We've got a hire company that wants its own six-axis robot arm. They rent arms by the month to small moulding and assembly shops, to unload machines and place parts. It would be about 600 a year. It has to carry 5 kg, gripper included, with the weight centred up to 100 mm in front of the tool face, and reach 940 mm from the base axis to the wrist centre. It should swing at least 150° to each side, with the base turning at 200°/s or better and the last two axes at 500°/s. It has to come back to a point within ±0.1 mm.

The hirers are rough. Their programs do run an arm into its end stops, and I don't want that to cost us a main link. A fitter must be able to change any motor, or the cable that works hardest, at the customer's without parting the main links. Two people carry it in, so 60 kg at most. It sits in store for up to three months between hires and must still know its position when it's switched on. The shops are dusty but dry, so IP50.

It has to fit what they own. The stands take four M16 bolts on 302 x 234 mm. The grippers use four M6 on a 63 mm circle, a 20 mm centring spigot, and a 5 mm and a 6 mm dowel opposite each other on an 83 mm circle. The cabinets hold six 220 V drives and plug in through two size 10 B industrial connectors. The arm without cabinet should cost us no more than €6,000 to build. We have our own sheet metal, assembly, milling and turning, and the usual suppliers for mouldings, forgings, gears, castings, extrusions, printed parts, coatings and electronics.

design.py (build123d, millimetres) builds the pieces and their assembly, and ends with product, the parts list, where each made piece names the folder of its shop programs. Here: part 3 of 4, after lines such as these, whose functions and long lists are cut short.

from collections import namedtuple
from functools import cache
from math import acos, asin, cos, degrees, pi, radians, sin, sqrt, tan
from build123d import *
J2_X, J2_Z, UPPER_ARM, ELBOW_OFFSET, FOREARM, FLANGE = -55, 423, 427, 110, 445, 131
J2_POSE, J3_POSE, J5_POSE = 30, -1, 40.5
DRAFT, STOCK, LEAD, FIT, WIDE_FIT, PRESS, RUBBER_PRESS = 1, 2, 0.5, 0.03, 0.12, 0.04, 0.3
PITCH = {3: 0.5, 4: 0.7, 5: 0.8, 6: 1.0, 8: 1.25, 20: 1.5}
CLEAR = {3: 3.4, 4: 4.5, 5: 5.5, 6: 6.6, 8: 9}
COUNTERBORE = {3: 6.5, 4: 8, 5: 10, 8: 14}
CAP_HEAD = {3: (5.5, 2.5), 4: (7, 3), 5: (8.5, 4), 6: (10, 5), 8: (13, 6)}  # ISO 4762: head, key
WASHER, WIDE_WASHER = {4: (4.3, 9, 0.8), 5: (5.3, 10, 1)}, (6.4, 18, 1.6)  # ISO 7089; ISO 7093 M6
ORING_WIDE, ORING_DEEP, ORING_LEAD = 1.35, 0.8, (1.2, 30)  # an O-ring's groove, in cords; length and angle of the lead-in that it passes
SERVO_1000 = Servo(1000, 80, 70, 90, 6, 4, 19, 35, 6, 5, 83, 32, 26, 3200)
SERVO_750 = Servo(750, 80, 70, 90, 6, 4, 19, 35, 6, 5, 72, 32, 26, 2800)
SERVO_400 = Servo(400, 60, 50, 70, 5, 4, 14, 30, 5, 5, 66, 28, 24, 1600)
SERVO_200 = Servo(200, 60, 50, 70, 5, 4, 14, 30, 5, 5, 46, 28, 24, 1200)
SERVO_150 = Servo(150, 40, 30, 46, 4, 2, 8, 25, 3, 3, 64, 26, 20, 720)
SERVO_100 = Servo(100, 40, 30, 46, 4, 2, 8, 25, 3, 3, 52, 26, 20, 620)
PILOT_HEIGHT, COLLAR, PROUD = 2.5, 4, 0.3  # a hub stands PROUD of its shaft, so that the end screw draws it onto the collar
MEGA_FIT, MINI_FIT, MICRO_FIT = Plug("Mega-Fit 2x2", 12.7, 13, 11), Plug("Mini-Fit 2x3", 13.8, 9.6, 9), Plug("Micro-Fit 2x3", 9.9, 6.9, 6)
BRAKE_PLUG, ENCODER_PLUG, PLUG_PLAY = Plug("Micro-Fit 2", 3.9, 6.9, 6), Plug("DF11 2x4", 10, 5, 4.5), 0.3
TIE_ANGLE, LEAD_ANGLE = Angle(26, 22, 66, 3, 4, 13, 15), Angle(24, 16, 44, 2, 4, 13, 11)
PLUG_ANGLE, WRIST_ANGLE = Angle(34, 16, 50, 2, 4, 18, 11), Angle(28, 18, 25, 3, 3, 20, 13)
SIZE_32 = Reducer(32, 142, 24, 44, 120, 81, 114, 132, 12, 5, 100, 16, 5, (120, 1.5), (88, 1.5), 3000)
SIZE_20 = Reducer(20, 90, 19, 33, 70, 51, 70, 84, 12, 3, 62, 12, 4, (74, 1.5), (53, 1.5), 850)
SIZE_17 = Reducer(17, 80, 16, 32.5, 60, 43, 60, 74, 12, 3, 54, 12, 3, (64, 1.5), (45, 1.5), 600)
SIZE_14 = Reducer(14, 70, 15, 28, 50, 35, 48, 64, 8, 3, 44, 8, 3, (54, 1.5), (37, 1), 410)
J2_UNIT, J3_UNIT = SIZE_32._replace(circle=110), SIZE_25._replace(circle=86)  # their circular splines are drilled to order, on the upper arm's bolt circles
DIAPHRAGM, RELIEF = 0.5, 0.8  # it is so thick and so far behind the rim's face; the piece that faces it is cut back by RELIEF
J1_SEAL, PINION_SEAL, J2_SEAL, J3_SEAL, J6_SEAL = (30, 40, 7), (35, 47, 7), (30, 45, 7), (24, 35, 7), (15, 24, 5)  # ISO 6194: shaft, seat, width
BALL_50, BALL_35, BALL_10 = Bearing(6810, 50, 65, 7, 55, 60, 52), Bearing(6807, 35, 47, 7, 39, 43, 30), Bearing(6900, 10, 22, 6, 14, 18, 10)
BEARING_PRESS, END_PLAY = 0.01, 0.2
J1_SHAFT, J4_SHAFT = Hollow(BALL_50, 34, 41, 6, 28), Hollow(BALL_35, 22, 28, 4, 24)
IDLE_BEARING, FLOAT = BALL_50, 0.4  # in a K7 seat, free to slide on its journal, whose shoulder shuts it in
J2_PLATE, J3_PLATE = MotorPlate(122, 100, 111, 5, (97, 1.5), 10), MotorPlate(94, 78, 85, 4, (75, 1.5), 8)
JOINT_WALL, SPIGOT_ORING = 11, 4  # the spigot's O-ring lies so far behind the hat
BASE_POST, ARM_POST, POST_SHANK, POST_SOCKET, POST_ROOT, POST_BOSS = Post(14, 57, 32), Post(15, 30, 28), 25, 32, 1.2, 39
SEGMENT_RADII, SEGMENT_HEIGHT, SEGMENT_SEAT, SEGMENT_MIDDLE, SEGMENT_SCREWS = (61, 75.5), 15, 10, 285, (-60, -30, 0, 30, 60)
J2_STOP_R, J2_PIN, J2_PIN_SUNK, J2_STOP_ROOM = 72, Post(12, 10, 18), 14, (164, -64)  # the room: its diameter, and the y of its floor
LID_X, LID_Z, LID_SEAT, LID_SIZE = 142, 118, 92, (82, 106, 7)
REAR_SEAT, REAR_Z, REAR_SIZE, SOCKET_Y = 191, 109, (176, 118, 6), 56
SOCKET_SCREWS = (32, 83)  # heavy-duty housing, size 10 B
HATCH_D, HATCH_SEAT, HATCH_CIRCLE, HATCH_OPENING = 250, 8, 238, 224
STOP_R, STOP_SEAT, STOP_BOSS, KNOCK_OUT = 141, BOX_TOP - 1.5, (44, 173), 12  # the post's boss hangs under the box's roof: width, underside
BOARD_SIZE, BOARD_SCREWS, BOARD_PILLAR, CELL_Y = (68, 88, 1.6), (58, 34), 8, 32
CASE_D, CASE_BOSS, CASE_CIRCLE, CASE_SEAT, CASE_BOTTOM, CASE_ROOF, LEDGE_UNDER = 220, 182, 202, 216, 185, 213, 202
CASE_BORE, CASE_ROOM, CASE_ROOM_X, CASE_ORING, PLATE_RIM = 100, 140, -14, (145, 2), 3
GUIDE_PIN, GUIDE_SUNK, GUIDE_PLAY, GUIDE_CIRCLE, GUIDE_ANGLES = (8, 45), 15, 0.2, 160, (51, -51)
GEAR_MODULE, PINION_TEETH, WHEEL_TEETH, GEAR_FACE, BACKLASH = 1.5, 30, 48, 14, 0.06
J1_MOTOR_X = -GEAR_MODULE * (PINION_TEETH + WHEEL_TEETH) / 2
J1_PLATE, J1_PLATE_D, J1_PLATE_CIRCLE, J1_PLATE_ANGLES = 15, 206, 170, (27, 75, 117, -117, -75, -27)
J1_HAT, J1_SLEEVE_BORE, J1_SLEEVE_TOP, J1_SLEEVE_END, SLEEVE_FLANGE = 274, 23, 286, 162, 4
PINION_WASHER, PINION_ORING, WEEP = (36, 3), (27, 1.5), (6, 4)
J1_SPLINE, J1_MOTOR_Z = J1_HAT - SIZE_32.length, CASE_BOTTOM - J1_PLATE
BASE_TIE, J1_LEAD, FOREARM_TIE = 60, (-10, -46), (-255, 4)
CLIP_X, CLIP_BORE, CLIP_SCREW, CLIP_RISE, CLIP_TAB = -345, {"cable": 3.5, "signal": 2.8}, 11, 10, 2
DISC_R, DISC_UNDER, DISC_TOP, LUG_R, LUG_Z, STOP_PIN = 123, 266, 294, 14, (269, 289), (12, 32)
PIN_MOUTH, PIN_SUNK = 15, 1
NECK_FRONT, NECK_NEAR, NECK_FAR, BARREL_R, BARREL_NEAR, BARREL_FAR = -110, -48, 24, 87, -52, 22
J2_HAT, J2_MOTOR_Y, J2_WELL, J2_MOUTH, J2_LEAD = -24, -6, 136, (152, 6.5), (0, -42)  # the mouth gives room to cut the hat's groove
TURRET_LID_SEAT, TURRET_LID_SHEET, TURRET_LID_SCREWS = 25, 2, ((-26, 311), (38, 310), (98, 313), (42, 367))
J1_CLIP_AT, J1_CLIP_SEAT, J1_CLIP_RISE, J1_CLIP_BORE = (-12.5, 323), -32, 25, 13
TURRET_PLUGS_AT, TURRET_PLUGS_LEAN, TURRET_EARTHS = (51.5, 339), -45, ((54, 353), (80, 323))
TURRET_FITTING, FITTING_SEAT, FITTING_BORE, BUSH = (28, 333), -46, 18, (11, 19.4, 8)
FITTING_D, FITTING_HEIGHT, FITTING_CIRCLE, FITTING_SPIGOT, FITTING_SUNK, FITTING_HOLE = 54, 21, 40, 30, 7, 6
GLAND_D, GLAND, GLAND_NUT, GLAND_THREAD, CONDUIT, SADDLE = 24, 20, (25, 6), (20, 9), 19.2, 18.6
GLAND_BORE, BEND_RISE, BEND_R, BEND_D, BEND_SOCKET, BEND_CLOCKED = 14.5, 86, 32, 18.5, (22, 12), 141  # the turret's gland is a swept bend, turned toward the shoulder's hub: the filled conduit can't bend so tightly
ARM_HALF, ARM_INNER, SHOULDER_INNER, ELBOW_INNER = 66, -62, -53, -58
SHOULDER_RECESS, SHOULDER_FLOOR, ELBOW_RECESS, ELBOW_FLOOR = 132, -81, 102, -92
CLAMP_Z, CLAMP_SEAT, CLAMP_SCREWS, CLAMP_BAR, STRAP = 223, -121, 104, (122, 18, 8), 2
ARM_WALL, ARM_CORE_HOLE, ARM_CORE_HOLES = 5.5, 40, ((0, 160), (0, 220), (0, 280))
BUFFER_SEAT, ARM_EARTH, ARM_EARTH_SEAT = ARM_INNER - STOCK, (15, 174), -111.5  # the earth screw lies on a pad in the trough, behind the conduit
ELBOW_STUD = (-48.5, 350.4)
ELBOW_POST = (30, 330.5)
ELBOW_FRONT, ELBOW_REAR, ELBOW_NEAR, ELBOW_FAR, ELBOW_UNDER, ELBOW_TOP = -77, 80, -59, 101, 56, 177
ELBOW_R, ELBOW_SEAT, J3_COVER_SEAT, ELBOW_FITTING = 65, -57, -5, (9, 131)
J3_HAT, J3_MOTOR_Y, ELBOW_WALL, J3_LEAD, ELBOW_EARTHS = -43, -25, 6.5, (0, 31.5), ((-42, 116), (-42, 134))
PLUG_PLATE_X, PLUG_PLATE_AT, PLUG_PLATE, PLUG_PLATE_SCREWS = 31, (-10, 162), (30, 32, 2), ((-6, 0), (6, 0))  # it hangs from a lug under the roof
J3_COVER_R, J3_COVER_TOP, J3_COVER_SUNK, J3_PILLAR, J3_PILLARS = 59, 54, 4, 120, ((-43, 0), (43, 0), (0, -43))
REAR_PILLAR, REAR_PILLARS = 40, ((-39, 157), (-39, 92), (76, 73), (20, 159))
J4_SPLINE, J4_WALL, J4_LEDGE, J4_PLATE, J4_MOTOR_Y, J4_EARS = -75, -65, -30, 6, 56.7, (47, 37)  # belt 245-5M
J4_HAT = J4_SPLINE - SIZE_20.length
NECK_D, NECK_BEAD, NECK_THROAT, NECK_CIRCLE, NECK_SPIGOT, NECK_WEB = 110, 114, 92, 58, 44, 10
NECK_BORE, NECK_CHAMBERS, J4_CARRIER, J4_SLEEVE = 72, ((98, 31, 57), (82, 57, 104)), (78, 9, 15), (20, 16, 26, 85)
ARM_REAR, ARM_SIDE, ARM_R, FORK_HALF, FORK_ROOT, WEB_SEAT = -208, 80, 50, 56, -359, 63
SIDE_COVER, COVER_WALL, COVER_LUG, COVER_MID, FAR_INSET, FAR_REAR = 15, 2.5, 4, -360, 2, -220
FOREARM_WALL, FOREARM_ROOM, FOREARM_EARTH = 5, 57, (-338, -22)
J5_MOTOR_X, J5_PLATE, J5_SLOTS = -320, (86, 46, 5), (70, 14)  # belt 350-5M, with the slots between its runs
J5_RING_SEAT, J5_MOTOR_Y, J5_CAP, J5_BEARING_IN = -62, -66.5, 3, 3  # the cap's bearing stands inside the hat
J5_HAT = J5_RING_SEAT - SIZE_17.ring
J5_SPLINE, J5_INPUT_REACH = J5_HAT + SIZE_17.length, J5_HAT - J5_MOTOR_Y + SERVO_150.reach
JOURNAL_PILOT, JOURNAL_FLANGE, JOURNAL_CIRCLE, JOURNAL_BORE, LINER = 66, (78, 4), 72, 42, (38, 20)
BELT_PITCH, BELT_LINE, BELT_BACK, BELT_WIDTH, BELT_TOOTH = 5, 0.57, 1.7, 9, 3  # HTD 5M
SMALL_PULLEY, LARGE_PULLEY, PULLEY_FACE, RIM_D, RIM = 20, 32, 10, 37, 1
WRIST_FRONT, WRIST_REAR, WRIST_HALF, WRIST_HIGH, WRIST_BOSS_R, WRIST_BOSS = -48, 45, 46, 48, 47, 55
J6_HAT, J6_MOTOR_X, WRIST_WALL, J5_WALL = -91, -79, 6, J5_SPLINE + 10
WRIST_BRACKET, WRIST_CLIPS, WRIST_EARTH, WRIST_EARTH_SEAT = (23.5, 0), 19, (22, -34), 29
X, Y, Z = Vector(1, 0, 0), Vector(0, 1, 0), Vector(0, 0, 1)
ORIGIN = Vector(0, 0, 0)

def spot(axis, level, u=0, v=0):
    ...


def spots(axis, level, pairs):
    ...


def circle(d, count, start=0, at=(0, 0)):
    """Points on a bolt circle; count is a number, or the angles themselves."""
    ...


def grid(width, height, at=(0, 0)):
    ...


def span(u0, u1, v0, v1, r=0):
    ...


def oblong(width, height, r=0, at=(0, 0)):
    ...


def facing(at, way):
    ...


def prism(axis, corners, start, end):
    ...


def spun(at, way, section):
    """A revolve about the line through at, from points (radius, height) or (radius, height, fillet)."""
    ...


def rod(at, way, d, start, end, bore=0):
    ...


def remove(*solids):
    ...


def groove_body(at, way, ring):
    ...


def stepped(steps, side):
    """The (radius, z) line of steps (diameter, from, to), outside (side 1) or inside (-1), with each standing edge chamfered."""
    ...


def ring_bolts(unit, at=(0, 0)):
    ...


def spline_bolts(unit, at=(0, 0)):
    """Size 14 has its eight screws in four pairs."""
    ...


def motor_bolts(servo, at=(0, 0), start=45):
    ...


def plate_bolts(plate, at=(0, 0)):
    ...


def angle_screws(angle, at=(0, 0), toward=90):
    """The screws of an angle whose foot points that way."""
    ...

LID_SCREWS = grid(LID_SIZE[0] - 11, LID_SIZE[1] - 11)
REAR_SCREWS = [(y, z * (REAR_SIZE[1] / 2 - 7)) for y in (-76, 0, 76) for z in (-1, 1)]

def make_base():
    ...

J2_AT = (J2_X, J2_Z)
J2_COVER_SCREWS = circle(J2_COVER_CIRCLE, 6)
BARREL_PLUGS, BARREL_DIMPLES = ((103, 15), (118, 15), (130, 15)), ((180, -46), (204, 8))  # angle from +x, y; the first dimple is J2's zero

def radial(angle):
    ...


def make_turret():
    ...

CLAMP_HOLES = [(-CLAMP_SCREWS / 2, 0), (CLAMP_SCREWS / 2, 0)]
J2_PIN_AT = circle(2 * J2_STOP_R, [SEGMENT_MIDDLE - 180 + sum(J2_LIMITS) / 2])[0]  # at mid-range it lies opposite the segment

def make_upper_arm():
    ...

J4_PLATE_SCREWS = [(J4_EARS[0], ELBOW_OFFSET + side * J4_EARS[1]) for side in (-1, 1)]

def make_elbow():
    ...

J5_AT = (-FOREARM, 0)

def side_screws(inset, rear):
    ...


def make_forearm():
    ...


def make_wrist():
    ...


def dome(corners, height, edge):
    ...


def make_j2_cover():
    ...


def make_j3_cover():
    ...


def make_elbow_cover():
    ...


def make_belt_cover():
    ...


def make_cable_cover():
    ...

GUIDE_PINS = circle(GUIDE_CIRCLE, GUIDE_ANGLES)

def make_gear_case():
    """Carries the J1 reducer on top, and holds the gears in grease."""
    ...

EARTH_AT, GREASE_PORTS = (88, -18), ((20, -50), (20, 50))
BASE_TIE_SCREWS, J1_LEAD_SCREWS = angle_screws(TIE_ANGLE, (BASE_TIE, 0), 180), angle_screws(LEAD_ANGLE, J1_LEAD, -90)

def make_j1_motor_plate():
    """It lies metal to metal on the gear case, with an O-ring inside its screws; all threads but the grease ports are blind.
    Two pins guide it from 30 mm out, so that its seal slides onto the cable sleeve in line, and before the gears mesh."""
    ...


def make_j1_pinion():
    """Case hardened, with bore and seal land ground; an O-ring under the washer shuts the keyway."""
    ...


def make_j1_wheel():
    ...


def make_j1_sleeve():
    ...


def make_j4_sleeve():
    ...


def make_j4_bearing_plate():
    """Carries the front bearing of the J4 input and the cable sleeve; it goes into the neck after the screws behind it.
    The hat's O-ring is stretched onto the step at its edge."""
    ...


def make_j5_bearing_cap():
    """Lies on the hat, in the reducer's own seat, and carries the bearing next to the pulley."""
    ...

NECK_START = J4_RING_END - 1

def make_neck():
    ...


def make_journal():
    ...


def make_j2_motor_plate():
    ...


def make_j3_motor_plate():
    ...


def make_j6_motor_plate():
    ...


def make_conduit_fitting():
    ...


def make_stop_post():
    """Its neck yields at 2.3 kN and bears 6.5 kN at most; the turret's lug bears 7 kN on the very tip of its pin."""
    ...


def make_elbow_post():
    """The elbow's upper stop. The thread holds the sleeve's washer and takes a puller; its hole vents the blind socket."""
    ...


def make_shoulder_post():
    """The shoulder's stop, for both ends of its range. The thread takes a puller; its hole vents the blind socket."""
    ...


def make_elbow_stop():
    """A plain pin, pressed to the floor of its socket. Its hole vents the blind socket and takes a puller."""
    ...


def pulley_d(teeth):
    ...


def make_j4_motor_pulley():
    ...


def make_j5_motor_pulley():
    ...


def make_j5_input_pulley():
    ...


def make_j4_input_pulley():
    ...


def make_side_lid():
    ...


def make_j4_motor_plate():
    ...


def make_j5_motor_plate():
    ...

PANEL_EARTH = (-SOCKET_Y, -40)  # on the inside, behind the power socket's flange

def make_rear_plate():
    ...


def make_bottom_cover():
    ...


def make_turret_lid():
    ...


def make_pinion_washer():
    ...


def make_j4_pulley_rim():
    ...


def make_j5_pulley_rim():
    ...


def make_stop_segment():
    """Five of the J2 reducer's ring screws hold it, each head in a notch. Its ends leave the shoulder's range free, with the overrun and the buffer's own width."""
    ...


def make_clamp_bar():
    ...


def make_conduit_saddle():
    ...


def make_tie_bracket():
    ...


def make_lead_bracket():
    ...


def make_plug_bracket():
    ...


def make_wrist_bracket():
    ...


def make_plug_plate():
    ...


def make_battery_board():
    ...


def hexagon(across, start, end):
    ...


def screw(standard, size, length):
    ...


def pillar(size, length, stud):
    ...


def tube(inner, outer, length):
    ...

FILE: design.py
def spindle(*steps):
    """Steps (diameter, from, to) along z, with a lead-in at each end."""
    return spun(ORIGIN, Z, [(0, steps[0][1]), *stepped(steps, 1), (0, steps[-1][2])])


def gland_body():
    size, reach = GLAND_THREAD
    with BuildPart() as part:
        add([spun(ORIGIN, Z, [(0, 0), (GLAND_D / 2, 0), (GLAND_D / 2, GLAND, 1.5), (0, GLAND)]), rod(ORIGIN, Z, size, -reach, 0)])
        add(hexagon(GLAND_NUT[0], 0, GLAND_NUT[1]))
        remove(rod(ORIGIN, Z, GLAND_BORE, -reach, GLAND))
    return part.part


def straight_gland():
    return gland_body() - rod(ORIGIN, Z, CONDUIT, 3, GLAND)


def swept_gland():
    """The conduit leaves it along x."""
    mouth, (socket, deep) = Vector(BEND_R, 0, BEND_RISE), BEND_SOCKET
    with BuildPart() as part:
        add([gland_body(), rod(ORIGIN, Z, BEND_D, GLAND, BEND_RISE - BEND_R, GLAND_BORE)])
        with BuildSketch(Plane.XY.offset(BEND_RISE - BEND_R)):
            Circle(BEND_D / 2)
            Circle(GLAND_BORE / 2, mode=Mode.SUBTRACT)
        revolve(axis=Axis(mouth - Z * BEND_R, Y), revolution_arc=90)
        add(spun(mouth, X, [(GLAND_BORE / 2, 0), (BEND_D / 2, 0), (socket / 2, 3), (socket / 2, deep + 3, 0.8), (CONDUIT / 2, deep + 3), (CONDUIT / 2, 3), (GLAND_BORE / 2, 3)]))
    return part.part


def clip_loop(d):
    return Vector(0, d / 2 + 6, d / 2 + 1)


def p_clip(d, size):
    """Its screw at the origin, its loop along x."""
    with BuildPart() as part:
        add([prism(Z, span(-5, 5, -4.5, clip_loop(d).Y), 0, CLIP_TAB), rod(clip_loop(d), X, d + 2, -5, 5)])
        remove(rod(clip_loop(d), X, d, -5, 5), rod(ORIGIN, Z, CLEAR[size], 0, CLIP_TAB))
    return part.part


def blanking_plug(hole):
    r = (hole + RUBBER_PRESS) / 2
    return spun(ORIGIN, Z, [(0, 0), (r - 2, 0), (r - 2, -6), (r - 1, -6), (r, -4), (r, 0), (r + 2, 0), (r + 1, 1.5), (0, 1.5)])


def journal_liner():
    a, b = LINER[0] / 2, JOURNAL_BORE / 2 + PRESS
    return spun(ORIGIN, Z, [(a, -LINER[1], 1.2), (b - LEAD, -LINER[1]), (b, 1 - LINER[1]), (b, 0), (b + 3, 0), (b + 3, 2), (a, 2, 3)])


def lip_seal(shaft, seat, width):
    a, b = shaft / 2, (seat + RUBBER_PRESS) / 2
    return spun(ORIGIN, Z, [(a + 0.6, 0), (b, 0), (b, width), (b - 1.2, width), (b - 1.2, 1.5), (a + 1.8, 1.5), (a + 1.8, width - 1), (a + 0.5, width - 1),
                            (a - 0.1, width - 2)])


@cache
def oring(inner, cord):
    return Solid.make_torus((inner + cord) / 2, cord / 2)


def raceway(unit, gap):
    """The vee of the crossed rollers."""
    r, z, v = unit.spline / 2 + gap, (unit.ring + 3) / 2, min(unit.ring / 8, (unit.ring_circle - unit.spline - CLEAR[unit.ring_bolt]) / 2 - 0.6)
    return [(r, z - v), (r + v, z), (r, z + v)]


@cache
def reducer_ring(unit):
    """Outer bearing ring and flexspline, hat face on z = 0."""
    cup, rim, outer, top = unit.mesh / 2, unit.rim / 2, (unit.outer - FIT) / 2, unit.length - 3
    with BuildPart() as part:
        add(spun(ORIGIN, Z, [*stepped([(2 * outer, 0, unit.ring)], 1), (unit.spline / 2 + 0.03, unit.ring), *raceway(unit, 0.03)[::-1], (unit.spline / 2 + 0.03, 3),
                             (rim, 3), (rim, 2 * DIAPHRAGM), (cup, 2 * DIAPHRAGM), (cup, top), (cup - 0.8, top), (cup - 0.8, DIAPHRAGM), (rim, DIAPHRAGM), (rim, 0)]))
        remove(*[rod(p, Z, CLEAR[unit.ring_bolt], 0, unit.ring) for p in spots(Z, 0, ring_bolts(unit))])
    return part.part


def spline_thread(unit):
    return 2 * unit.bolt + 3


@cache
def reducer_spline(unit):
    """Circular spline and inner bearing ring."""
    inner, outer, top = unit.mesh / 2 + 0.05, (unit.spline - FIT) / 2, unit.length
    with BuildPart() as part:
        add(spun(ORIGIN, Z, [(inner + 2, 3.1), (outer, 3.1), *raceway(unit, -FIT / 2), (outer, top - LEAD), (outer - LEAD, top), (inner, top), (inner, top / 2),
                             (inner + 2, top / 2)]))
        remove(groove_body(Z * top, Z, unit.spline_oring), *[rod(p, Z, unit.bolt, -spline_thread(unit), 0) for p in spots(Z, top, spline_bolts(unit))])
    return part.part


def cam(unit, hub):
    """The oval cam in its thin ball bearing, drawn round"""
    r, top = unit.mesh / 2 - 0.85, unit.length - 3
    low = top - unit.size * 0.4
    return spun(ORIGIN, Z, [(0, low + 1), (r - 4, low + 1), (r - 4, low), (r, low, LEAD), (r, top, LEAD), (r - 4, top), (r - 4, top - 1), (0, top - 1)]).fuse(hub)


def shaft_key(servo, start, end):
    return prism(X, span(-servo.key / 2 + 0.01, servo.key / 2 - 0.01, start, end, servo.key / 2 - 0.1), 0, servo.shaft / 2 + 0.4 * servo.key)


def end_thread(servo):
    return 3 * servo.end_screw + 1


def keyed_generator(unit, servo, wall, hub):
    """Wave generator, bored and keyed for a motor whose flange lies wall behind the hat face. Its ground hub has a long lead-in for the seal;
    the Oldham coupling between hub and cam, which takes up the play of the pilots, is drawn solid"""
    tip, start = servo.reach - wall, COLLAR + 1 - wall
    with BuildPart() as part:
        add(cam(unit, spun(ORIGIN, Z, [(0, start), (hub / 2 - 1, start), (hub / 2, start + 2.5), (hub / 2, unit.length - 4), (0, unit.length - 4)])))
        remove(spun(ORIGIN, Z, [(0, start), (servo.shaft / 2 + LEAD, start), (servo.shaft / 2, start + LEAD), (servo.shaft / 2, tip), (0, tip)]))
        remove(prism(Z, span(0, servo.shaft / 2 + 0.47 * servo.key, -servo.key / 2, servo.key / 2), start, tip))
        remove(rod(ORIGIN, Z, CLEAR[servo.end_screw], tip, tip + 4), rod(ORIGIN, Z, COUNTERBORE[servo.end_screw] + 1, tip + 4, unit.length))
    return part.part


def journals(ball, start, end):
    """The steps of a shaft whose two bearings stand against shoulders at start and end."""
    return (ball.bore + BEARING_PRESS, start - ball.width, start), (ball.inner_ring - 1, start, end), (ball.bore + BEARING_PRESS, end, end + ball.width)


def hollow_generator(unit, shaft):
    ball, end = shaft.bearing, unit.length + shaft.reach
    with BuildPart() as part:
        add(cam(unit, spindle(*journals(ball, 0, unit.length), (ball.bore - FIT, unit.length + ball.width + 1, end))))
        remove(rod(ORIGIN, Z, shaft.bore, -ball.width, end), *[rod(p, Z, 3, -8, 0) for p in spots(Z, end, circle(shaft.circle, shaft.bolts))])
    return part.part


def shafted_generator(unit, servo):
    with BuildPart() as part:
        add(cam(unit, spindle((servo.shaft - 0.01, -J5_INPUT_REACH, J5_BEARING_IN), *journals(BALL_10, J5_BEARING_IN + BALL_10.width, unit.length))))
        add(shaft_key(servo, 1 - J5_INPUT_REACH, J5_BEARING_IN - 1))
        remove(rod(Z * -J5_INPUT_REACH, Z, servo.end_screw, 0, end_thread(servo)))
    return part.part


def flange_thickness(servo):
    return {80: 10, 60: 6, 40: 5}[servo.square]


def motor_frame(servo, start, end):
    """The square frame, its corners relieved for the flange screws."""
    half, inner = servo.square / 2, servo.circle / 2 * cos(radians(45)) - CAP_HEAD[servo.bolt][0] / 2 - 0.8
    corner = [(half, inner, 1), (inner, inner, CAP_HEAD[servo.bolt][0] / 2), (inner, half, 1)]
    return prism(Z, [(x * c - y * s, x * s + y * c, r) for c, s in ((1, 0), (0, 1), (-1, 0), (0, -1)) for x, y, r in corner], start, end)


def motor_sockets(servo):
    """Plug, mouth and way out of each socket, on the motor's +x side: power (m), encoder (e) and, on the largest motors, brake (b)."""
    side, brake, encoder = servo.square / 2, -servo.stator - servo.brake / 2, Vector(0.4 * servo.square, 0, -servo.stator - servo.brake - servo.encoder / 2)
    if servo.watts < 400:
        return {"m": (MICRO_FIT, Vector(side + 3, 0, brake), X), "e": (ENCODER_PLUG, encoder, X)}
    power = {"m": (MEGA_FIT, -6.5), "b": (BRAKE_PLUG, 4)} if servo.watts > 400 else {"m": (MINI_FIT, -1)}
    return {**{use: (plug, Vector(side + 2 + plug.height / 2, y, brake), Z) for use, (plug, y) in power.items()}, "e": (ENCODER_PLUG, encoder + Y * 11, X)}


def motor_socket(plug, mouth, out):
    place = Plane(mouth, x_dir=Y, z_dir=out).location
    add(place * prism(Z, oblong(plug.width + 4.2, plug.height + 4.2, 1), -plug.depth - 3, 0))
    remove(place * prism(Z, oblong(plug.width + PLUG_PLAY, plug.height + PLUG_PLAY), -plug.depth - PLUG_PLAY, 0))


@cache
def servo_stator(servo):
    flange = flange_thickness(servo)
    with BuildPart() as part:
        add([prism(Z, oblong(servo.square, servo.square, servo.square / 10), -flange, 0), motor_frame(servo, -servo.stator, -flange)])
        add(rod(ORIGIN, Z, servo.pilot - FIT, 0, PILOT_HEIGHT))
        remove(rod(ORIGIN, Z, servo.shaft + 4.06, -flange - 4, PILOT_HEIGHT), rod(ORIGIN, Z, servo.square / 2 + 1, -servo.stator, -flange - 4))
        remove(*[rod(p, Z, CLEAR[servo.bolt], -flange, 0) for p in spots(Z, 0, motor_bolts(servo))])
    return part.part


@cache
def servo_rotor(servo):
    with BuildPart() as part:
        add(spindle((servo.shaft - 0.01, -servo.stator - servo.brake - servo.encoder / 2, servo.reach)))
        add([rod(ORIGIN, Z, servo.shaft + 4, -20, COLLAR), shaft_key(servo, COLLAR + 5, servo.reach - 1)])
        add(rod(ORIGIN, Z, servo.square / 2, 0.1 - servo.stator, -flange_thickness(servo) - 4.1))
        remove(rod(Z * servo.reach, Z, servo.end_screw, -end_thread(servo), 0))
    return part.part


@cache
def servo_brake(servo):
    with BuildPart() as part:
        add(motor_frame(servo, -servo.stator - servo.brake, -servo.stator))
        remove(rod(Z * -servo.stator, Z, servo.shaft + 0.06, -servo.brake, 0))
        for use, socket in motor_sockets(servo).items():
            if use != "e":
                motor_socket(*socket)
    return part.part


@cache
def servo_encoder(servo):
    back, r = -servo.stator - servo.brake, servo.circle / 2 - CAP_HEAD[servo.bolt][0] / 2 - 1
    with BuildPart() as part:
        add(spun(Z * back, -Z, [(0, 0), (r, 0), (r, servo.encoder, 3), (0, servo.encoder)]))
        remove(rod(Z * back, -Z, servo.shaft + 1, 0, servo.encoder / 2 + 1))
        remove(prism(Z, span(motor_sockets(servo)["e"][1].X - 2, r, -r, r), back - servo.encoder, back))
        motor_socket(*motor_sockets(servo)["e"])
    return part.part


def belt(first, second, centres):
    """Round a pulley of so many teeth at the origin and another on +x; its teeth are drawn on the free spans only"""
    a, b = pulley_d(first) / 2 + 0.02, pulley_d(second) / 2 + 0.02
    lean = asin((a - b) / centres)

    def loop(grow):
        (p, q), (r, s) = ([Vector(x + (d + grow) * sin(lean), side * (d + grow) * cos(lean)) for side in (1, -1)] for x, d in ((0, a), (centres, b)))
        edges = [Edge.make_three_point_arc(p, (-a - grow, 0), q), Edge.make_line(q, s), Edge.make_three_point_arc(s, (centres + b + grow, 0), r), Edge.make_line(r, p)]
        return Solid.extrude(Face(Wire(edges)), Z * BELT_WIDTH)

    runs = range(3 * BELT_PITCH, int(centres) - 2 * BELT_PITCH - 1, BELT_PITCH)
    with BuildPart() as part:
        add(loop(BELT_BACK))
        remove(loop(0))
        add([rod(Vector((a - 0.5) * sin(lean) + run * cos(lean), side * ((a - 0.5) * cos(lean) - run * sin(lean))), Z, BELT_TOOTH, 0, BELT_WIDTH)
             for run in runs for side in (1, -1)])
    return part.part


def bearing_ring(ball, outer):
    """The balls are drawn with the outer ring"""
    r, width = ball.inner_ring / 2 + (0.04 if outer else 0), ball.width
    return spun(ORIGIN, Z, [(r, 0), (r, 2), (r - 1, width / 2), (r, width - 2), (r, width), *[((ball.outer if outer else ball.bore) / 2, z, 0.3) for z in (width, 0)]])


SOCKET_FLANGE, SOCKET_TAIL = 4, 10


def heavy_socket():
    """Bulkhead housing of size 10 B, with its crimp insert and locking pegs."""
    with BuildPart() as part:
        add([prism(Z, oblong(43, 93, 4), 0, SOCKET_FLANGE), dome(oblong(43, 73, 5), 33, 2), prism(Z, oblong(34, 64, 3), -SOCKET_TAIL, 0)])
        add([rod(Vector(0, y, 22), X, 5, -23.5, 23.5) for y in (-18, 18)])
        remove(prism(Z, oblong(36, 66, 3), 20, 33), *[rod(p, Z, CLEAR[4], 0, SOCKET_FLANGE) for p in spots(Z, 0, grid(*SOCKET_SCREWS))])
        add([rod(p, Z, 1.6, 0, 8) for p in spots(Z, 20, SOCKET_PINS)])
    return part.part


SOCKET_PINS = [(4.5 * (k % 6 - 2.5), 6 * (k // 6 - 3)) for k in range(42)]



GROUND = Location()
SHOULDER = Pos(J2_X, 0, J2_Z) * Rot(0, J2_POSE, 0)
ELBOW = SHOULDER * Pos(0, 0, UPPER_ARM) * Rot(0, J3_POSE, 0)
FORE = ELBOW * Pos(0, 0, ELBOW_OFFSET)
WRIST = FORE * Pos(-FOREARM, 0, 0) * Rot(0, J5_POSE, 0)


def seat(frame, way, level, at=(0, 0)):
    """The place on a link whose z points along way."""
    return frame * facing(spot(way, level, *at), way).location


def seats(frame, way, level, pairs):
    return [seat(frame, way, level, at) for at in pairs]


def point(frame, *at):
    return [round(v, 3) for v in (frame * Pos(*at)).position]


def heading(frame, way):
    return [round(v, 6) for v in (frame * Pos(way)).position - frame.position]


def up(z):
    return Pos(0, 0, z)


# Parts list: name, the body it moves with, its places, its shape, and what it is

Item = namedtuple("Item", "body places shape entry")
ITEMS = {}
RED, BLACK, PLASTIC, STEEL, ALLOY = "#e3161d paint", "#1b1b1d paint", "#161618 plastic", "steel", "aluminium"
CAST, BAR, SHEET, GEAR_STEEL = "aluminium A356", "aluminium 6061-T6", "aluminium 5052-H32", "case-hardening steel 16MnCr5"  # castings are heat treated to T6


def made(name, body, places, make, material, finish):
    ITEMS[name] = Item(body, places, make, {"folder": make.__name__[5:], "material": material, "finish": finish})


def bought(name, body, places, shape, sold_as, **entry):
    ITEMS[name] = Item(body, places, shape, {"bought": sold_as, **entry})


def screws(name, body, places, size, length, standard="ISO4762", finish="zinc steel", patch=True):
    bought(name, body, places, lambda: screw(standard, size, length), f"{standard} M{size}x{length}" + " with locking and sealing patch" * patch, finish=finish)


def slot_screws(name, body, places, size, length):
    """Screws in slots bear on washers."""
    bought(f"{name} washer", body, places, lambda: tube(*WASHER[size]), f"ISO7089 M{size}", finish="zinc steel")
    screws(f"{name} screw", body, [place * up(WASHER[size][2]) for place in places], size, length)


def threads(size, pairs, start, end, male=False):
    return [{"male": male, "d": size, "pitch": PITCH[size], "from": [x, y, start], "to": [x, y, end]} for x, y in pairs]


def pillars(name, body, places, size, length, stud=0):
    stud = stud or 2 * size
    bought(name, body, places, lambda: pillar(size, length, stud), f"hexagon pillar M{size} x {length}, male and female", material="steel", finish="zinc steel",
           threads=threads(size, [(0, 0)], 0, -stud, True) + threads(size, [(0, 0)], length, length - stud - 1))


MOTORS = {}


def servo_motor(joint, body, place, servo, clocked, screw_length):
    """Stator, rotor, brake and encoder of one motor, and its flange screws; clocked turns its sockets round."""
    sold_as = f"AC servo motor {servo.watts} W 220 V 3000 rpm (6000 at most), {servo.square} mm flange, with 24 V brake and absolute encoder ({joint})"
    case = place * Rot(0, 0, clocked)
    MOTORS[joint] = case, servo
    bought(f"{joint} motor", body, [case], lambda: servo_stator(servo), sold_as, grams=round(0.52 * servo.grams), material="aluminium", finish="dark grey paint")
    bought(f"{joint} rotor", f"{joint} rotor", [place], lambda: servo_rotor(servo), sold_as, grams=round(0.23 * servo.grams), material="steel", finish=STEEL,
           threads=threads(servo.end_screw, [(0, 0)], servo.reach, servo.reach - end_thread(servo)))
    bought(f"{joint} brake", body, [case], lambda: servo_brake(servo), sold_as, grams=round(0.2 * servo.grams), material="aluminium", finish=ALLOY)
    bought(f"{joint} encoder", body, [case], lambda: servo_encoder(servo), sold_as, grams=round(0.05 * servo.grams), material="PBT-GF30", finish="black plastic")
    screws(f"{joint} motor screw", body, seats(case, -Z, -flange_thickness(servo), motor_bolts(servo)), servo.bolt, screw_length)


def oring_item(name, body, place, ring):
    bought(name, body, [place], lambda: oring(*ring), "ORING {}x{}".format(*ring), material="rubber NBR")


def sunk(ring):
    """How deep the middle of an O-ring lies in its groove."""
    return ORING_DEEP * ring[1] / 2


def reducer(joint, place, unit, ratio, bodies, generator, share=0.18, **entry):
    """bodies: those of the flexspline, the circular spline and the wave generator; share: the generator's part of the weight."""
    special = f", circular spline drilled to order on a {unit.circle} mm circle" * (unit in (J2_UNIT, J3_UNIT))
    sold_as = f"strain wave reducer, hat type, size {unit.size}, {ratio}:1, with crossed-roller bearing{special} ({joint})"
    bought(f"{joint} flexspline", bodies[0], [place[0]], lambda: reducer_ring(unit), sold_as, grams=round(0.35 * unit.grams), material="steel",
           finish="blackened steel")
    bought(f"{joint} circular spline", bodies[1], [place[1]], lambda: reducer_spline(unit), sold_as, grams=round(0.47 * unit.grams), material="steel",
           finish=STEEL, threads=threads(unit.bolt, spline_bolts(unit), unit.length, unit.length - spline_thread(unit)))
    bought(f"{joint} wave generator", bodies[2], [place[2]], generator, sold_as, grams=round(share * unit.grams), material="steel", finish=STEEL, **entry)
    oring_item(f"{joint} hat O-ring", bodies[0], place[0] * up(-sunk(unit.hat_oring)), unit.hat_oring)
    oring_item(f"{joint} spline O-ring", bodies[1], place[1] * up(unit.length - sunk(unit.spline_oring)), unit.spline_oring)


def ball_bearing(name, bodies, place, ball):
    """bodies: those of the inner and the outer ring."""
    for ring, body, share in zip(("inner", "outer"), bodies, (0.35, 0.65)):
        bought(f"{name} bearing {ring} ring", body, [place], lambda ring=ring: bearing_ring(ball, ring == "outer"),
               f"ball bearing {ball.number}-2RS {ball.bore} x {ball.outer} x {ball.width} ({name})", grams=round(share * ball.grams), material="steel", finish=STEEL)


def cable_clip(name, body, place, d, size=4):
    bought(name, body, [place], lambda: p_clip(d, size), f"nylon P-clip for {d:g} mm, M{size}", material="PA6", finish="black plastic")


def clip_pair(name, body, place, size=4):
    """Two clips back to back under one screw: one for J6's power lead, one for its encoder's."""
    places = dict(zip(CLIP_BORE, (place, place * Rot(0, 0, 180) * up(CLIP_TAB))))
    for use, at in places.items():
        cable_clip(f"{name} {use} clip", body, at, CLIP_BORE[use], size)
    return places


def earth_screw(name, body, places, length):
    """Each on a bare seat, with one ring terminal under the washer."""
    bought(f"{name} lock washer", body, [place * up(1) for place in places], lambda: tube(4.3, 8, 0.5), "serrated lock washer DIN 6798 A 4.3", material="steel", finish="zinc steel")
    screws(f"{name} screw", body, [place * up(1.5) for place in places], 4, length, patch=False)


def screwed_angle(name, body, place, make, angle, length):
    made(name, body, [place], make, "steel DC01", "zinc steel")
    screws(f"{name} screw", body, seats(place, Z, angle.sheet, angle_screws(angle)), angle.screw, length)


def seal(name, body, place, sizes):
    bought(name, body, [place], lambda: lip_seal(*sizes), "radial lip seal {} x {} x {}".format(*sizes), material="rubber NBR", finish="black rubber")


def bush(name, body, place, inner, outer, length):
    """It is wrapped round the harness, and then pushed into its seat."""
    bought(name, body, [place], lambda: tube(inner, outer, length), f"slit sealing insert of a cable gland, {outer} x {length}, bore {inner}",
           material="rubber NBR", finish="black rubber")


def buffer_sleeve(name, body, place, post):
    bought(name, body, [place], lambda: tube(post.neck - RUBBER_PRESS, post.sleeve, post.height),
           f"polyurethane buffer sleeve {post.sleeve} x {post.neck} x {post.height}, 95 Shore A", material="TPU", finish="#a8741f plastic")


def direct_drive(joint, place, fixed, moving, unit, ratio, servo, wall, lip, clocked, lengths):
    """A motor in line with its reducer; lengths: of the motor's screws and the outer ring's."""
    reducer(joint, [place] * 3, unit, ratio, (fixed, moving, f"{joint} rotor"), lambda: keyed_generator(unit, servo, wall, lip[0]))
    servo_motor(joint, fixed, place * up(-wall), servo, clocked, lengths[0])
    seal(f"{joint} lip seal", fixed, place * up(-lip[2] - 1), lip)
    screws(f"{joint} ring screw", fixed, seats(place, Z, unit.ring, ring_bolts(unit)), unit.ring_bolt, lengths[1])
    screws(f"{joint} end screw", f"{joint} rotor", [place * up(servo.reach - wall + 4)], servo.end_screw, {3: 10, 5: 16}[servo.end_screw])


def turn_spline(joint, place):
    """The circular spline stands as the link does that it is bolted to."""
    ITEMS[f"{joint} circular spline"].places[0] = place


# Base
REAR = seat(GROUND, X, REAR_SEAT, (0, REAR_Z))
BOARD = seat(GROUND, -X, REAR_SEAT - BOARD_PILLAR, (0, REAR_Z))
LIDS = [seat(GROUND, Y * side, side * LID_SEAT, (LID_X, LID_Z)) for side in (-1, 1)]
SOCKETS = [REAR * Pos(side * SOCKET_Y, 0, REAR_SIZE[2]) for side in (-1, 1)]
STOP = Pos(STOP_R, 0, STOP_SEAT - POST_SOCKET)
made("Base", "base", [GROUND], make_base, CAST, BLACK)
made("Side lid", "base", LIDS, make_side_lid, BAR, BLACK)
screws("Lid screw", "base", [s for lid in LIDS for s in seats(lid, Z, LID_SIZE[2] - 2, LID_SCREWS)], 3, 10, "ISO7380", "blackened steel")
made("Rear plate", "base", [REAR], make_rear_plate, SHEET, BLACK)
screws("Rear plate screw", "base", seats(REAR, Z, REAR_SIZE[2], REAR_SCREWS), 4, 12, "ISO7380", "blackened steel")
for use, rating, place in zip(("Power", "Signal"), ("8 of 16 A and 34 of 10 A", "10 A"), SOCKETS):
    bought(f"{use} socket", "base", [place], heavy_socket, f"heavy-duty bulkhead connector 10 B, 42 crimp pins, 250 V, {rating}, coded for {use.lower()}", grams=190,
           material="aluminium", finish=BLACK)
screws("Socket screw", "base", [s for at in SOCKETS for s in seats(at, Z, SOCKET_FLANGE, grid(*SOCKET_SCREWS))], 4, 10, "ISO7380", "blackened steel")
made("Battery board", "base", [BOARD], make_battery_board, "FR4", "green plastic")
pillars("Board pillar", "base", seats(BOARD, Z, -BOARD_PILLAR, grid(*BOARD_SCREWS)), 3, BOARD_PILLAR)
screws("Board screw", "base", seats(BOARD, Z, BOARD_SIZE[2], grid(*BOARD_SCREWS)), 3, 6)
earth_screw("Panel earth", "base", [seat(REAR, -Z, 0, PANEL_EARTH)], 6)
made("Bottom cover", "base", [seat(GROUND, -Z, HATCH_SEAT)], make_bottom_cover, SHEET, BLACK)
screws("Bottom screw", "base", seats(GROUND, -Z, HATCH_SEAT - 2, circle(HATCH_CIRCLE, 6)), 4, 10, "ISO7380")
made("Stop post", "base", [STOP], make_stop_post, "steel C45", "blackened steel")
buffer_sleeve("Stop buffer", "base", STOP * up(POST_SOCKET), BASE_POST)

# J1
J1_PLACE, J1_MOTOR = seat(GROUND, -Z, J1_HAT), Pos(J1_MOTOR_X, 0, J1_MOTOR_Z)
J1_INPUT = J1_PLACE * Rot(0, 0, 180 / WHEEL_TEETH)
J1_WHEEL = J1_INPUT * up(SIZE_32.length + J1_SHAFT.reach - 3)
reducer("J1", [J1_PLACE, J1_PLACE, J1_INPUT], SIZE_32, 50, ("turret", "base", "J1 input"), lambda: hollow_generator(SIZE_32, J1_SHAFT), 0.28,
        threads=threads(3, circle(J1_SHAFT.circle, J1_SHAFT.bolts), SIZE_32.length + J1_SHAFT.reach, SIZE_32.length + J1_SHAFT.reach - 8))
ball_bearing("J1 upper", ("J1 input", "turret"), J1_PLACE * up(-BALL_50.width), BALL_50)
ball_bearing("J1 lower", ("J1 input", "base"), J1_PLACE * up(SIZE_32.length), BALL_50)
screws("J1 ring screw", "turret", seats(J1_PLACE, Z, SIZE_32.ring, ring_bolts(SIZE_32)), 5, 35)
made("J1 gear case", "base", [up(CASE_BOTTOM)], make_gear_case, BAR, ALLOY)
screws("J1 spline screw", "base", seats(GROUND, -Z, CASE_ROOF + 6, spline_bolts(SIZE_32)), 5, 20)
screws("Gear case screw", "base", seats(GROUND, -Z, LEDGE_UNDER, circle(CASE_CIRCLE, 8, 22.5)), 8, 25)
made("J1 wheel", "J1 input", [J1_WHEEL], make_j1_wheel, GEAR_STEEL, STEEL)
screws("J1 wheel screw", "J1 input", seats(J1_WHEEL, Z, GEAR_FACE, circle(J1_SHAFT.circle, J1_SHAFT.bolts)), 3, 16)
made("J1 motor plate", "base", [up(J1_MOTOR_Z)], make_j1_motor_plate, BAR, ALLOY)
screws("J1 plate screw", "base", seats(GROUND, -Z, J1_MOTOR_Z, circle(J1_PLATE_CIRCLE, J1_PLATE_ANGLES)), 5, 25)

screws("Grease plug", "base", seats(GROUND, -Z, J1_MOTOR_Z, GREASE_PORTS), 6, 10, "ISO4026")
oring_item("J1 plate O-ring", "base", Pos(CASE_ROOM_X, 0, CASE_BOTTOM - sunk(CASE_ORING)), CASE_ORING)
bought("J1 guide pin", "base", seats(GROUND, -Z, CASE_BOTTOM + GUIDE_SUNK, GUIDE_PINS), lambda: spindle((GUIDE_PIN[0], 0, GUIDE_PIN[1])), "ISO2338 {}x{}".format(*GUIDE_PIN), finish=STEEL)
seal("J1 lip seal", "base", up(J1_MOTOR_Z + J1_PLATE - J1_SEAL[2] - 1), J1_SEAL)
seal("Pinion lip seal", "base", J1_MOTOR * up(J1_PLATE - PINION_SEAL[2] - 1), PINION_SEAL)
servo_motor("J1", "base", J1_MOTOR, SERVO_750, -90, 18)
made("J1 pinion", "J1 rotor", [J1_MOTOR * up(COLLAR)], make_j1_pinion, GEAR_STEEL, STEEL)
oring_item("Pinion O-ring", "J1 rotor", J1_MOTOR * up(SERVO_750.reach + PROUD - sunk(PINION_ORING)), PINION_ORING)
made("Pinion washer", "J1 rotor", [J1_MOTOR * up(SERVO_750.reach + PROUD)], make_pinion_washer, "mild steel S235", "zinc steel")
screws("J1 end screw", "J1 rotor", [J1_MOTOR * up(SERVO_750.reach + PROUD + PINION_WASHER[1])], 5, 16, "ISO7380")
made("J1 cable sleeve", "turret", [seat(GROUND, -Z, J1_SLEEVE_TOP)], make_j1_sleeve, BAR, ALLOY)
made("Base tie bracket", "base", [seat(GROUND, -Z, J1_MOTOR_Z, (BASE_TIE, 0)) * Rot(0, 0, 90)], make_tie_bracket, "mild steel S235", "zinc steel")
screws("Base bracket screw", "base", seats(GROUND, -Z, J1_MOTOR_Z - TIE_ANGLE.sheet, BASE_TIE_SCREWS), 4, 10)
earth_screw("Earth", "base", [seat(GROUND, -Z, J1_MOTOR_Z, EARTH_AT)], 10)
screwed_angle("J1 lead bracket", "base", seat(GROUND, -Z, J1_MOTOR_Z, J1_LEAD), make_lead_bracket, LEAD_ANGLE, 10)

# Turret and J2
J2_PLACE, J2_COVER = seat(GROUND, -Y, J2_HAT, J2_AT), seat(GROUND, Y, BARREL_FAR, J2_AT)
made("Turret", "turret", [GROUND], make_turret, CAST, RED)
bought("Stop pin", "turret", [Pos(-STOP_R, 0, LUG_Z[1] - PIN_SUNK - STOP_PIN[1])], lambda: spindle((STOP_PIN[0], 0, STOP_PIN[1])),
       "hardened dowel pin ISO 8734 {} x {}".format(*STOP_PIN), material="steel", finish=STEEL)
screws("Barrel plug", "turret", [Plane(spot(Y, y, *J2_AT) + radial(a) * (BARREL_R - 0.5), z_dir=radial(a)).location for a, y in BARREL_PLUGS], 4, 6, "ISO4026")
made("J2 motor plate", "turret", [seat(GROUND, -Y, J2_MOTOR_Y, J2_AT)], make_j2_motor_plate, BAR, ALLOY)
screws("J2 plate screw", "turret", seats(GROUND, Y, J2_MOTOR_Y, plate_bolts(J2_PLATE, J2_AT)), J2_PLATE.bolt, 16)
oring_item("J2 plate O-ring", "turret", J2_PLACE * up(-SPIGOT_ORING), J2_PLATE.oring)
screwed_angle("J2 lead bracket", "turret", seat(Pos(J2_X, 0, J2_Z), Y, J2_MOTOR_Y, J2_LEAD), make_lead_bracket, LEAD_ANGLE, 8)
direct_drive("J2", J2_PLACE, "turret", "upper arm", J2_UNIT, 100, SERVO_1000, J2_MOTOR_Y - J2_HAT, J2_SEAL, -90, (20, 35))
turn_spline("J2", seat(SHOULDER, -Y, J2_HAT))
SEGMENT = J2_PLACE * up(J2_UNIT.ring) * Rot(0, 0, SEGMENT_MIDDLE)
made("J2 stop segment", "turret", [SEGMENT], make_stop_segment, "structural steel S355", "zinc steel")
screws("J2 segment screw", "turret", seats(SEGMENT, Z, SEGMENT_SEAT, circle(J2_UNIT.ring_circle, SEGMENT_SCREWS)), J2_UNIT.ring_bolt, 45)
del ITEMS["J2 ring screw"].places[-len(SEGMENT_SCREWS):]  # the segment's longer screws take the last five holes of the ring
made("J2 motor cover", "turret", [J2_COVER], make_j2_cover, "ABS V0", PLASTIC)
screws("J2 cover screw", "turret", seats(J2_COVER, Z, 3, J2_COVER_SCREWS), 4, 10, "ISO7380")
J1_CLIP = seat(GROUND, Y, J1_CLIP_SEAT + J1_CLIP_RISE, J1_CLIP_AT) * Rot(0, 0, -90)
pillars("J1 clip pillar", "turret", [J1_CLIP * up(-J1_CLIP_RISE)], 4, J1_CLIP_RISE)
cable_clip("J1 cable clip", "turret", J1_CLIP, J1_CLIP_BORE)
screws("J1 clip screw", "turret", [J1_CLIP * up(CLIP_TAB)], 4, 8, "ISO7380")
PLUG_BRACKET = seat(GROUND, Y, J1_CLIP_SEAT, TURRET_PLUGS_AT) * Rot(0, 0, -90 - TURRET_PLUGS_LEAN)
screwed_angle("Turret plug bracket", "turret", PLUG_BRACKET, make_plug_bracket, PLUG_ANGLE, 10)
earth_screw("Turret earth", "turret", seats(GROUND, Y, J1_CLIP_SEAT, TURRET_EARTHS), 8)
made("Turret lid", "turret", [seat(GROUND, Y, TURRET_LID_SEAT)], make_turret_lid, SHEET, RED)
screws("Turret lid screw", "turret", seats(GROUND, Y, TURRET_LID_SEAT + TURRET_LID_SHEET, TURRET_LID_SCREWS), 4, 10, "ISO7380")

# Upper arm and conduit
CLAMP = seat(SHOULDER, -Y, CLAMP_SEAT, (0, CLAMP_Z))
FITTINGS = {"Turret": seat(GROUND, -Y, FITTING_SEAT, TURRET_FITTING), "Elbow": seat(ELBOW, -Y, ELBOW_SEAT, ELBOW_FITTING)}
made("Upper arm", "upper arm", [SHOULDER], make_upper_arm, CAST, RED)
screws("Shoulder screw", "upper arm", seats(SHOULDER, -Y, SHOULDER_FLOOR, spline_bolts(J2_UNIT)), 5, 20)
screws("Elbow screw", "upper arm", seats(SHOULDER, -Y, ELBOW_FLOOR, spline_bolts(J3_UNIT, (0, UPPER_ARM))), 4, 20)
bought("Core plug", "upper arm", seats(SHOULDER, Y, ARM_INNER, ARM_CORE_HOLES), lambda: blanking_plug(ARM_CORE_HOLE), "blanking plug for a 40 mm hole", material="TPE",
       finish="black plastic")
made("Clamp bar", "upper arm", [CLAMP], make_clamp_bar, SHEET, BLACK)
made("Conduit saddle", "upper arm", [CLAMP * up(CLAMP_BAR[2])], make_conduit_saddle, "steel DC01", BLACK)
screws("Saddle screw", "upper arm", seats(CLAMP, Z, CLAMP_BAR[2] + STRAP, CLAMP_HOLES), 6, 20, "ISO7380")
earth_screw("Upper arm earth", "upper arm", [seat(SHOULDER, -Y, ARM_EARTH_SEAT, ARM_EARTH)], 8)
UPPER_STOP, SHOULDER_STOP = seat(SHOULDER, Y, BUFFER_SEAT, ELBOW_POST), seat(SHOULDER, Y, J2_STOP_ROOM[1], J2_PIN_AT)
made("Elbow stop", "upper arm", [seat(SHOULDER, Y, BUFFER_SEAT - POST_SOCKET, ELBOW_STUD)], make_elbow_stop, "steel C45", "zinc steel")
made("Elbow upper stop", "upper arm", [UPPER_STOP * up(-POST_SOCKET)], make_elbow_post, "steel C45", "blackened steel")
buffer_sleeve("Elbow upper stop buffer", "upper arm", UPPER_STOP, ARM_POST)
bought("Elbow upper stop washer", "upper arm", [UPPER_STOP * up(ARM_POST.height)], lambda: tube(*WIDE_WASHER), "wide washer ISO 7093 M6", material="steel", finish="zinc steel")
screws("Elbow upper stop screw", "upper arm", [UPPER_STOP * up(ARM_POST.height + WIDE_WASHER[2])], 6, 12, "ISO7380")
made("Shoulder stop", "upper arm", [SHOULDER_STOP * up(-J2_PIN_SUNK)], make_shoulder_post, "steel C45", "blackened steel")
buffer_sleeve("Shoulder stop buffer", "upper arm", SHOULDER_STOP, J2_PIN)
for link, place in FITTINGS.items():
    made(f"{link} fitting", link.lower(), [place * up(-3)], make_conduit_fitting, BAR, BLACK)
    screws(f"{link} fitting screw", link.lower(), seats(place, Z, FITTING_HEIGHT - FITTING_SUNK, circle(FITTING_CIRCLE, 4, 45)), 4, 20, finish="blackened steel")
    bush(f"{link} cable bush", link.lower(), place * up(-2.5), *BUSH)
GLANDS = {"Turret": FITTINGS["Turret"] * up(FITTING_HEIGHT) * Rot(0, 0, BEND_CLOCKED), "Elbow": FITTINGS["Elbow"] * up(FITTING_HEIGHT)}
for link, shape, kind in (("Turret", swept_gland, "90 degree swept conduit gland with swivel nut"), ("Elbow", straight_gland, "conduit gland with locking ring")):
    bought(f"{link} gland", link.lower(), [GLANDS[link]], shape, f"{kind}, M20 x 1.5", material="PA6", finish="black plastic",
           threads=threads(GLAND_THREAD[0], [(0, 0)], 0, -GLAND_THREAD[1], True))

# Elbow and J3
J3_PLACE, J3_COVER, ELBOW_COVER = seat(ELBOW, -Y, J3_HAT), seat(ELBOW, Y, J3_COVER_SEAT), seat(ELBOW, X, ELBOW_REAR)
made("Elbow housing", "elbow", [ELBOW], make_elbow, CAST, RED)
made("J3 motor plate", "elbow", [seat(ELBOW, -Y, J3_MOTOR_Y)], make_j3_motor_plate, BAR, ALLOY)
screws("J3 plate screw", "elbow", seats(ELBOW, Y, J3_MOTOR_Y, plate_bolts(J3_PLATE)), J3_PLATE.bolt, 16)
oring_item("J3 plate O-ring", "elbow", J3_PLACE * up(-SPIGOT_ORING), J3_PLATE.oring)
screwed_angle("J3 lead bracket", "elbow", seat(ELBOW, Y, J3_MOTOR_Y, J3_LEAD) * Rot(0, 0, 180), make_lead_bracket, LEAD_ANGLE, 8)
direct_drive("J3", J3_PLACE, "elbow", "upper arm", J3_UNIT, 80, SERVO_400, J3_MOTOR_Y - J3_HAT, J3_SEAL, 90, (14, 30))
turn_spline("J3", seat(SHOULDER, -Y, J3_HAT, (0, UPPER_ARM)))
made("J3 motor cover", "elbow", [J3_COVER], make_j3_cover, "ABS V0", PLASTIC)
pillars("J3 cover pillar", "elbow", seats(ELBOW, Y, J3_MOTOR_Y, J3_PILLARS), 4, J3_PILLAR, stud=6)
screws("J3 cover screw", "elbow", seats(ELBOW, Y, J3_MOTOR_Y + J3_PILLAR + COVER_WALL, J3_PILLARS), 4, 8, "ISO7380", "blackened steel")
made("Elbow cover", "elbow", [ELBOW_COVER], make_elbow_cover, "ABS V0", PLASTIC)
pillars("Elbow cover pillar", "elbow", seats(ELBOW_COVER, Z, 0, REAR_PILLARS), 4, REAR_PILLAR)
screws("Elbow cover screw", "elbow", seats(ELBOW_COVER, Z, REAR_PILLAR + COVER_WALL, REAR_PILLARS), 4, 10, "ISO7380", "blackened steel")
PLUG_PANEL = seat(ELBOW, X, PLUG_PLATE_X, PLUG_PLATE_AT)
made("Elbow plug plate", "elbow", [PLUG_PANEL], make_plug_plate, "steel DC01", "zinc steel")
screws("Elbow plug plate screw", "elbow", seats(PLUG_PANEL, Z, PLUG_PLATE[2], PLUG_PLATE_SCREWS), 4, 10)
earth_screw("Elbow earth", "elbow", seats(ELBOW, X, ELBOW_REAR, ELBOW_EARTHS), 8)

# J4
J4_PLACE, J4_MOTOR = seat(FORE, X, J4_HAT), seat(FORE, -X, J4_LEDGE + J4_PLATE, (J4_MOTOR_Y, 0)) * Rot(0, 0, 180)
J4_PULLEY = J4_PLACE * up(SIZE_20.length + J4_SHAFT.reach - 4)
reducer("J4", [J4_PLACE] * 3, SIZE_20, 50, ("forearm", "elbow", "J4 input"), lambda: hollow_generator(SIZE_20, J4_SHAFT), 0.28,
        threads=threads(3, circle(J4_SHAFT.circle, J4_SHAFT.bolts), SIZE_20.length + J4_SHAFT.reach, SIZE_20.length + J4_SHAFT.reach - 8))
ball_bearing("J4 front", ("J4 input", "forearm"), J4_PLACE * up(-BALL_35.width), BALL_35)
ball_bearing("J4 rear", ("J4 input", "elbow"), J4_PLACE * up(SIZE_20.length), BALL_35)
made("J4 bearing plate", "forearm", [seat(FORE, -X, J4_HAT)], make_j4_bearing_plate, BAR, ALLOY)
screws("J4 ring screw", "forearm", seats(J4_PLACE, Z, SIZE_20.ring, ring_bolts(SIZE_20)), 3, 25)
screws("J4 spline screw", "elbow", seats(FORE, X, J4_WALL, spline_bolts(SIZE_20)), 4, 16)
made("J4 input pulley", "J4 input", [J4_PULLEY], make_j4_input_pulley, BAR, ALLOY)
screws("J4 pulley screw", "J4 input", seats(J4_PULLEY, Z, PULLEY_FACE + 1, circle(J4_SHAFT.circle, J4_SHAFT.bolts)), 3, 12)
made("J4 motor plate", "elbow", [J4_MOTOR], make_j4_motor_plate, BAR, ALLOY)
slot_screws("J4 plate", "elbow", seats(ELBOW, X, J4_LEDGE + J4_PLATE, J4_PLATE_SCREWS), 5, 16)
servo_motor("J4", "elbow", J4_MOTOR, SERVO_200, 0, 12)
made("J4 motor pulley", "J4 rotor", [J4_MOTOR * up(COLLAR)], make_j4_motor_pulley, BAR, ALLOY)
made("J4 pulley rim", "J4 rotor", [J4_MOTOR * up(SERVO_200.reach + PROUD)], make_j4_pulley_rim, "steel DC01", "zinc steel")
screws("J4 end screw", "J4 rotor", [J4_MOTOR * up(SERVO_200.reach + PROUD + 2 * RIM)], 5, 16)
bought("J4 belt", "elbow", [J4_MOTOR * up(SERVO_200.reach + PROUD - (PULLEY_FACE + BELT_WIDTH) / 2)], lambda: belt(SMALL_PULLEY, LARGE_PULLEY, J4_MOTOR_Y),
       "toothed belt HTD 245-5M-9", grams=9, material="rubber CR", finish="black rubber")
made("J4 cable sleeve", "forearm", [J4_PLACE * up(-J4_CARRIER[1] - SLEEVE_FLANGE)], make_j4_sleeve, BAR, ALLOY)

# Forearm and J5
J5_PLACE, J5_MOTOR, J5_INPUT = seat(FORE, Y, J5_HAT, J5_AT), seat(FORE, -Y, J5_MOTOR_Y, (J5_MOTOR_X, 0)), seat(FORE, -Y, J5_MOTOR_Y, J5_AT)
made("Forearm neck", "forearm", [seat(FORE, -X, NECK_START)], make_neck, BAR, RED)
screws("Neck screw", "forearm", seats(FORE, X, ARM_REAR + NECK_WEB, circle(NECK_CIRCLE, 8, 22.5)), 5, 20)
made("Forearm", "forearm", [FORE], make_forearm, CAST, RED)
reducer("J5", [J5_PLACE, seat(WRIST, Y, J5_HAT), J5_PLACE], SIZE_17, 50, ("forearm", "wrist", "J5 input"), lambda: shafted_generator(SIZE_17, SERVO_150),
        threads=threads(3, [(0, 0)], -J5_INPUT_REACH, end_thread(SERVO_100) - J5_INPUT_REACH))
ball_bearing("J5 cap", ("J5 input", "forearm"), J5_PLACE * up(J5_BEARING_IN), BALL_10)
ball_bearing("J5 wrist", ("J5 input", "wrist"), J5_PLACE * up(SIZE_17.length), BALL_10)
made("J5 bearing cap", "forearm", [J5_PLACE * up(-J5_CAP)], make_j5_bearing_cap, BAR, ALLOY)
screws("J5 ring screw", "forearm", seats(J5_PLACE, -Z, -J5_CAP, ring_bolts(SIZE_17)), 3, 25, "ISO7380")
screws("J5 spline screw", "wrist", seats(WRIST, Y, J5_WALL, spline_bolts(SIZE_17)), 3, 16)
made("J5 motor plate", "forearm", [J5_MOTOR], make_j5_motor_plate, BAR, ALLOY)
slot_screws("J5 plate", "forearm", seats(J5_MOTOR, Z, J5_PLATE[2], grid(*J5_SLOTS)), 4, 12)
servo_motor("J5", "forearm", J5_MOTOR, SERVO_150, 90, 10)
made("J5 motor pulley", "J5 rotor", [J5_MOTOR * up(COLLAR)], make_j5_motor_pulley, BAR, ALLOY)
made("J5 input pulley", "J5 input", [J5_INPUT * up(J5_MOTOR_Y - J5_HAT - J5_BEARING_IN)], make_j5_input_pulley, BAR, ALLOY)
for body, place in (("J5 rotor", J5_MOTOR), ("J5 input", J5_INPUT)):
    made(f"{body} pulley rim", body, [place * up(SERVO_150.reach + PROUD)], make_j5_pulley_rim, "steel DC01", "zinc steel")
    screws(f"{body} end screw", body, [place * up(SERVO_150.reach + PROUD + RIM)], 3, 8, "ISO7380")
bought("J5 belt", "forearm", [J5_INPUT * up(SERVO_150.reach + PROUD - (PULLEY_FACE + BELT_WIDTH) / 2)], lambda: belt(SMALL_PULLEY, SMALL_PULLEY, FOREARM + J5_MOTOR_X),
       "toothed belt HTD 350-5M-9", grams=13, material="rubber CR", finish="black rubber")
made("J5 journal", "forearm", [seat(FORE, -Y, WEB_SEAT + JOURNAL_FLANGE[1], J5_AT)], make_journal, "steel C45", "blackened steel")
screws("Journal screw", "forearm", seats(FORE, Y, WEB_SEAT + JOURNAL_FLANGE[1], circle(JOURNAL_CIRCLE, 6, 30, J5_AT)), 3, 10)
bought("Journal liner", "forearm", [seat(FORE, Y, WEB_SEAT + JOURNAL_FLANGE[1], J5_AT)], journal_liner, "nylon cable bush for a 42 mm hole", material="PA6", finish="black plastic")
ball_bearing("Idle", ("forearm", "wrist"), seat(WRIST, -Y, WRIST_BOSS), IDLE_BEARING)
made("Forearm tie bracket", "forearm", [seat(FORE, -Y, WEB_SEAT + TIE_ANGLE.sheet, FOREARM_TIE)], make_tie_bracket, "mild steel S235", "zinc steel")
screws("Forearm bracket screw", "forearm", seats(FORE, Y, WEB_SEAT + TIE_ANGLE.sheet, angle_screws(TIE_ANGLE, FOREARM_TIE)), 4, 10)
CLIP = seat(FORE, Y, WEB_SEAT + CLIP_RISE, (CLIP_X, CLIP_SCREW))
pillars("Clip pillar", "forearm", [CLIP * up(-CLIP_RISE)], 4, CLIP_RISE)
FOREARM_CLIPS = clip_pair("Wrist", "forearm", CLIP)
screws("Clip screw", "forearm", [CLIP * up(2 * CLIP_TAB)], 4, 10, "ISO7380")
earth_screw("Forearm earth", "forearm", [seat(FORE, Y, WEB_SEAT, FOREARM_EARTH)], 8)
made("Belt cover", "forearm", [seat(FORE, -Y, -ARM_SIDE, J5_AT)], make_belt_cover, "ABS V0", PLASTIC)
screws("Belt cover screw", "forearm", seats(FORE, -Y, -ARM_SIDE - COVER_LUG, side_screws(0, ARM_REAR)), 3, 10)
made("Cable cover", "forearm", [seat(FORE, Y, ARM_SIDE, J5_AT)], make_cable_cover, "ABS V0", "#e3161d plastic")
screws("Cable cover screw", "forearm", seats(FORE, Y, ARM_SIDE + COVER_LUG, side_screws(FAR_INSET, FAR_REAR)), 3, 10)

# Wrist and J6
J6_PLACE, WRIST_CAP = seat(WRIST, -X, J6_HAT), seat(WRIST, X, WRIST_REAR)
made("Wrist body", "wrist", [WRIST], make_wrist, CAST, RED)
made("J6 motor plate", "wrist", [seat(WRIST, -X, J6_MOTOR_X)], make_j6_motor_plate, BAR, ALLOY)
direct_drive("J6", J6_PLACE, "wrist", "flange", SIZE_14, 50, SERVO_100, J6_MOTOR_X - J6_HAT, J6_SEAL, 90, (12, 35))
screwed_angle("Wrist clip bracket", "wrist", seat(WRIST, Y, J5_WALL, WRIST_BRACKET) * Rot(0, 0, 90), make_wrist_bracket, WRIST_ANGLE, 8)
J6_CLIP = seat(WRIST, X, WRIST_BRACKET[0], (J5_WALL + WRIST_CLIPS, WRIST_BRACKET[1])) * Rot(0, 0, 180)

J6_CLIPS = clip_pair("J6", "wrist", J6_CLIP, WRIST_ANGLE.screw)
screws("J6 clip screw", "wrist", [J6_CLIP * up(2 * CLIP_TAB)], WRIST_ANGLE.screw, 8, "ISO7380")
earth_screw("Wrist earth", "wrist", [seat(WRIST, X, WRIST_EARTH_SEAT, WRIST_EARTH)], 8)
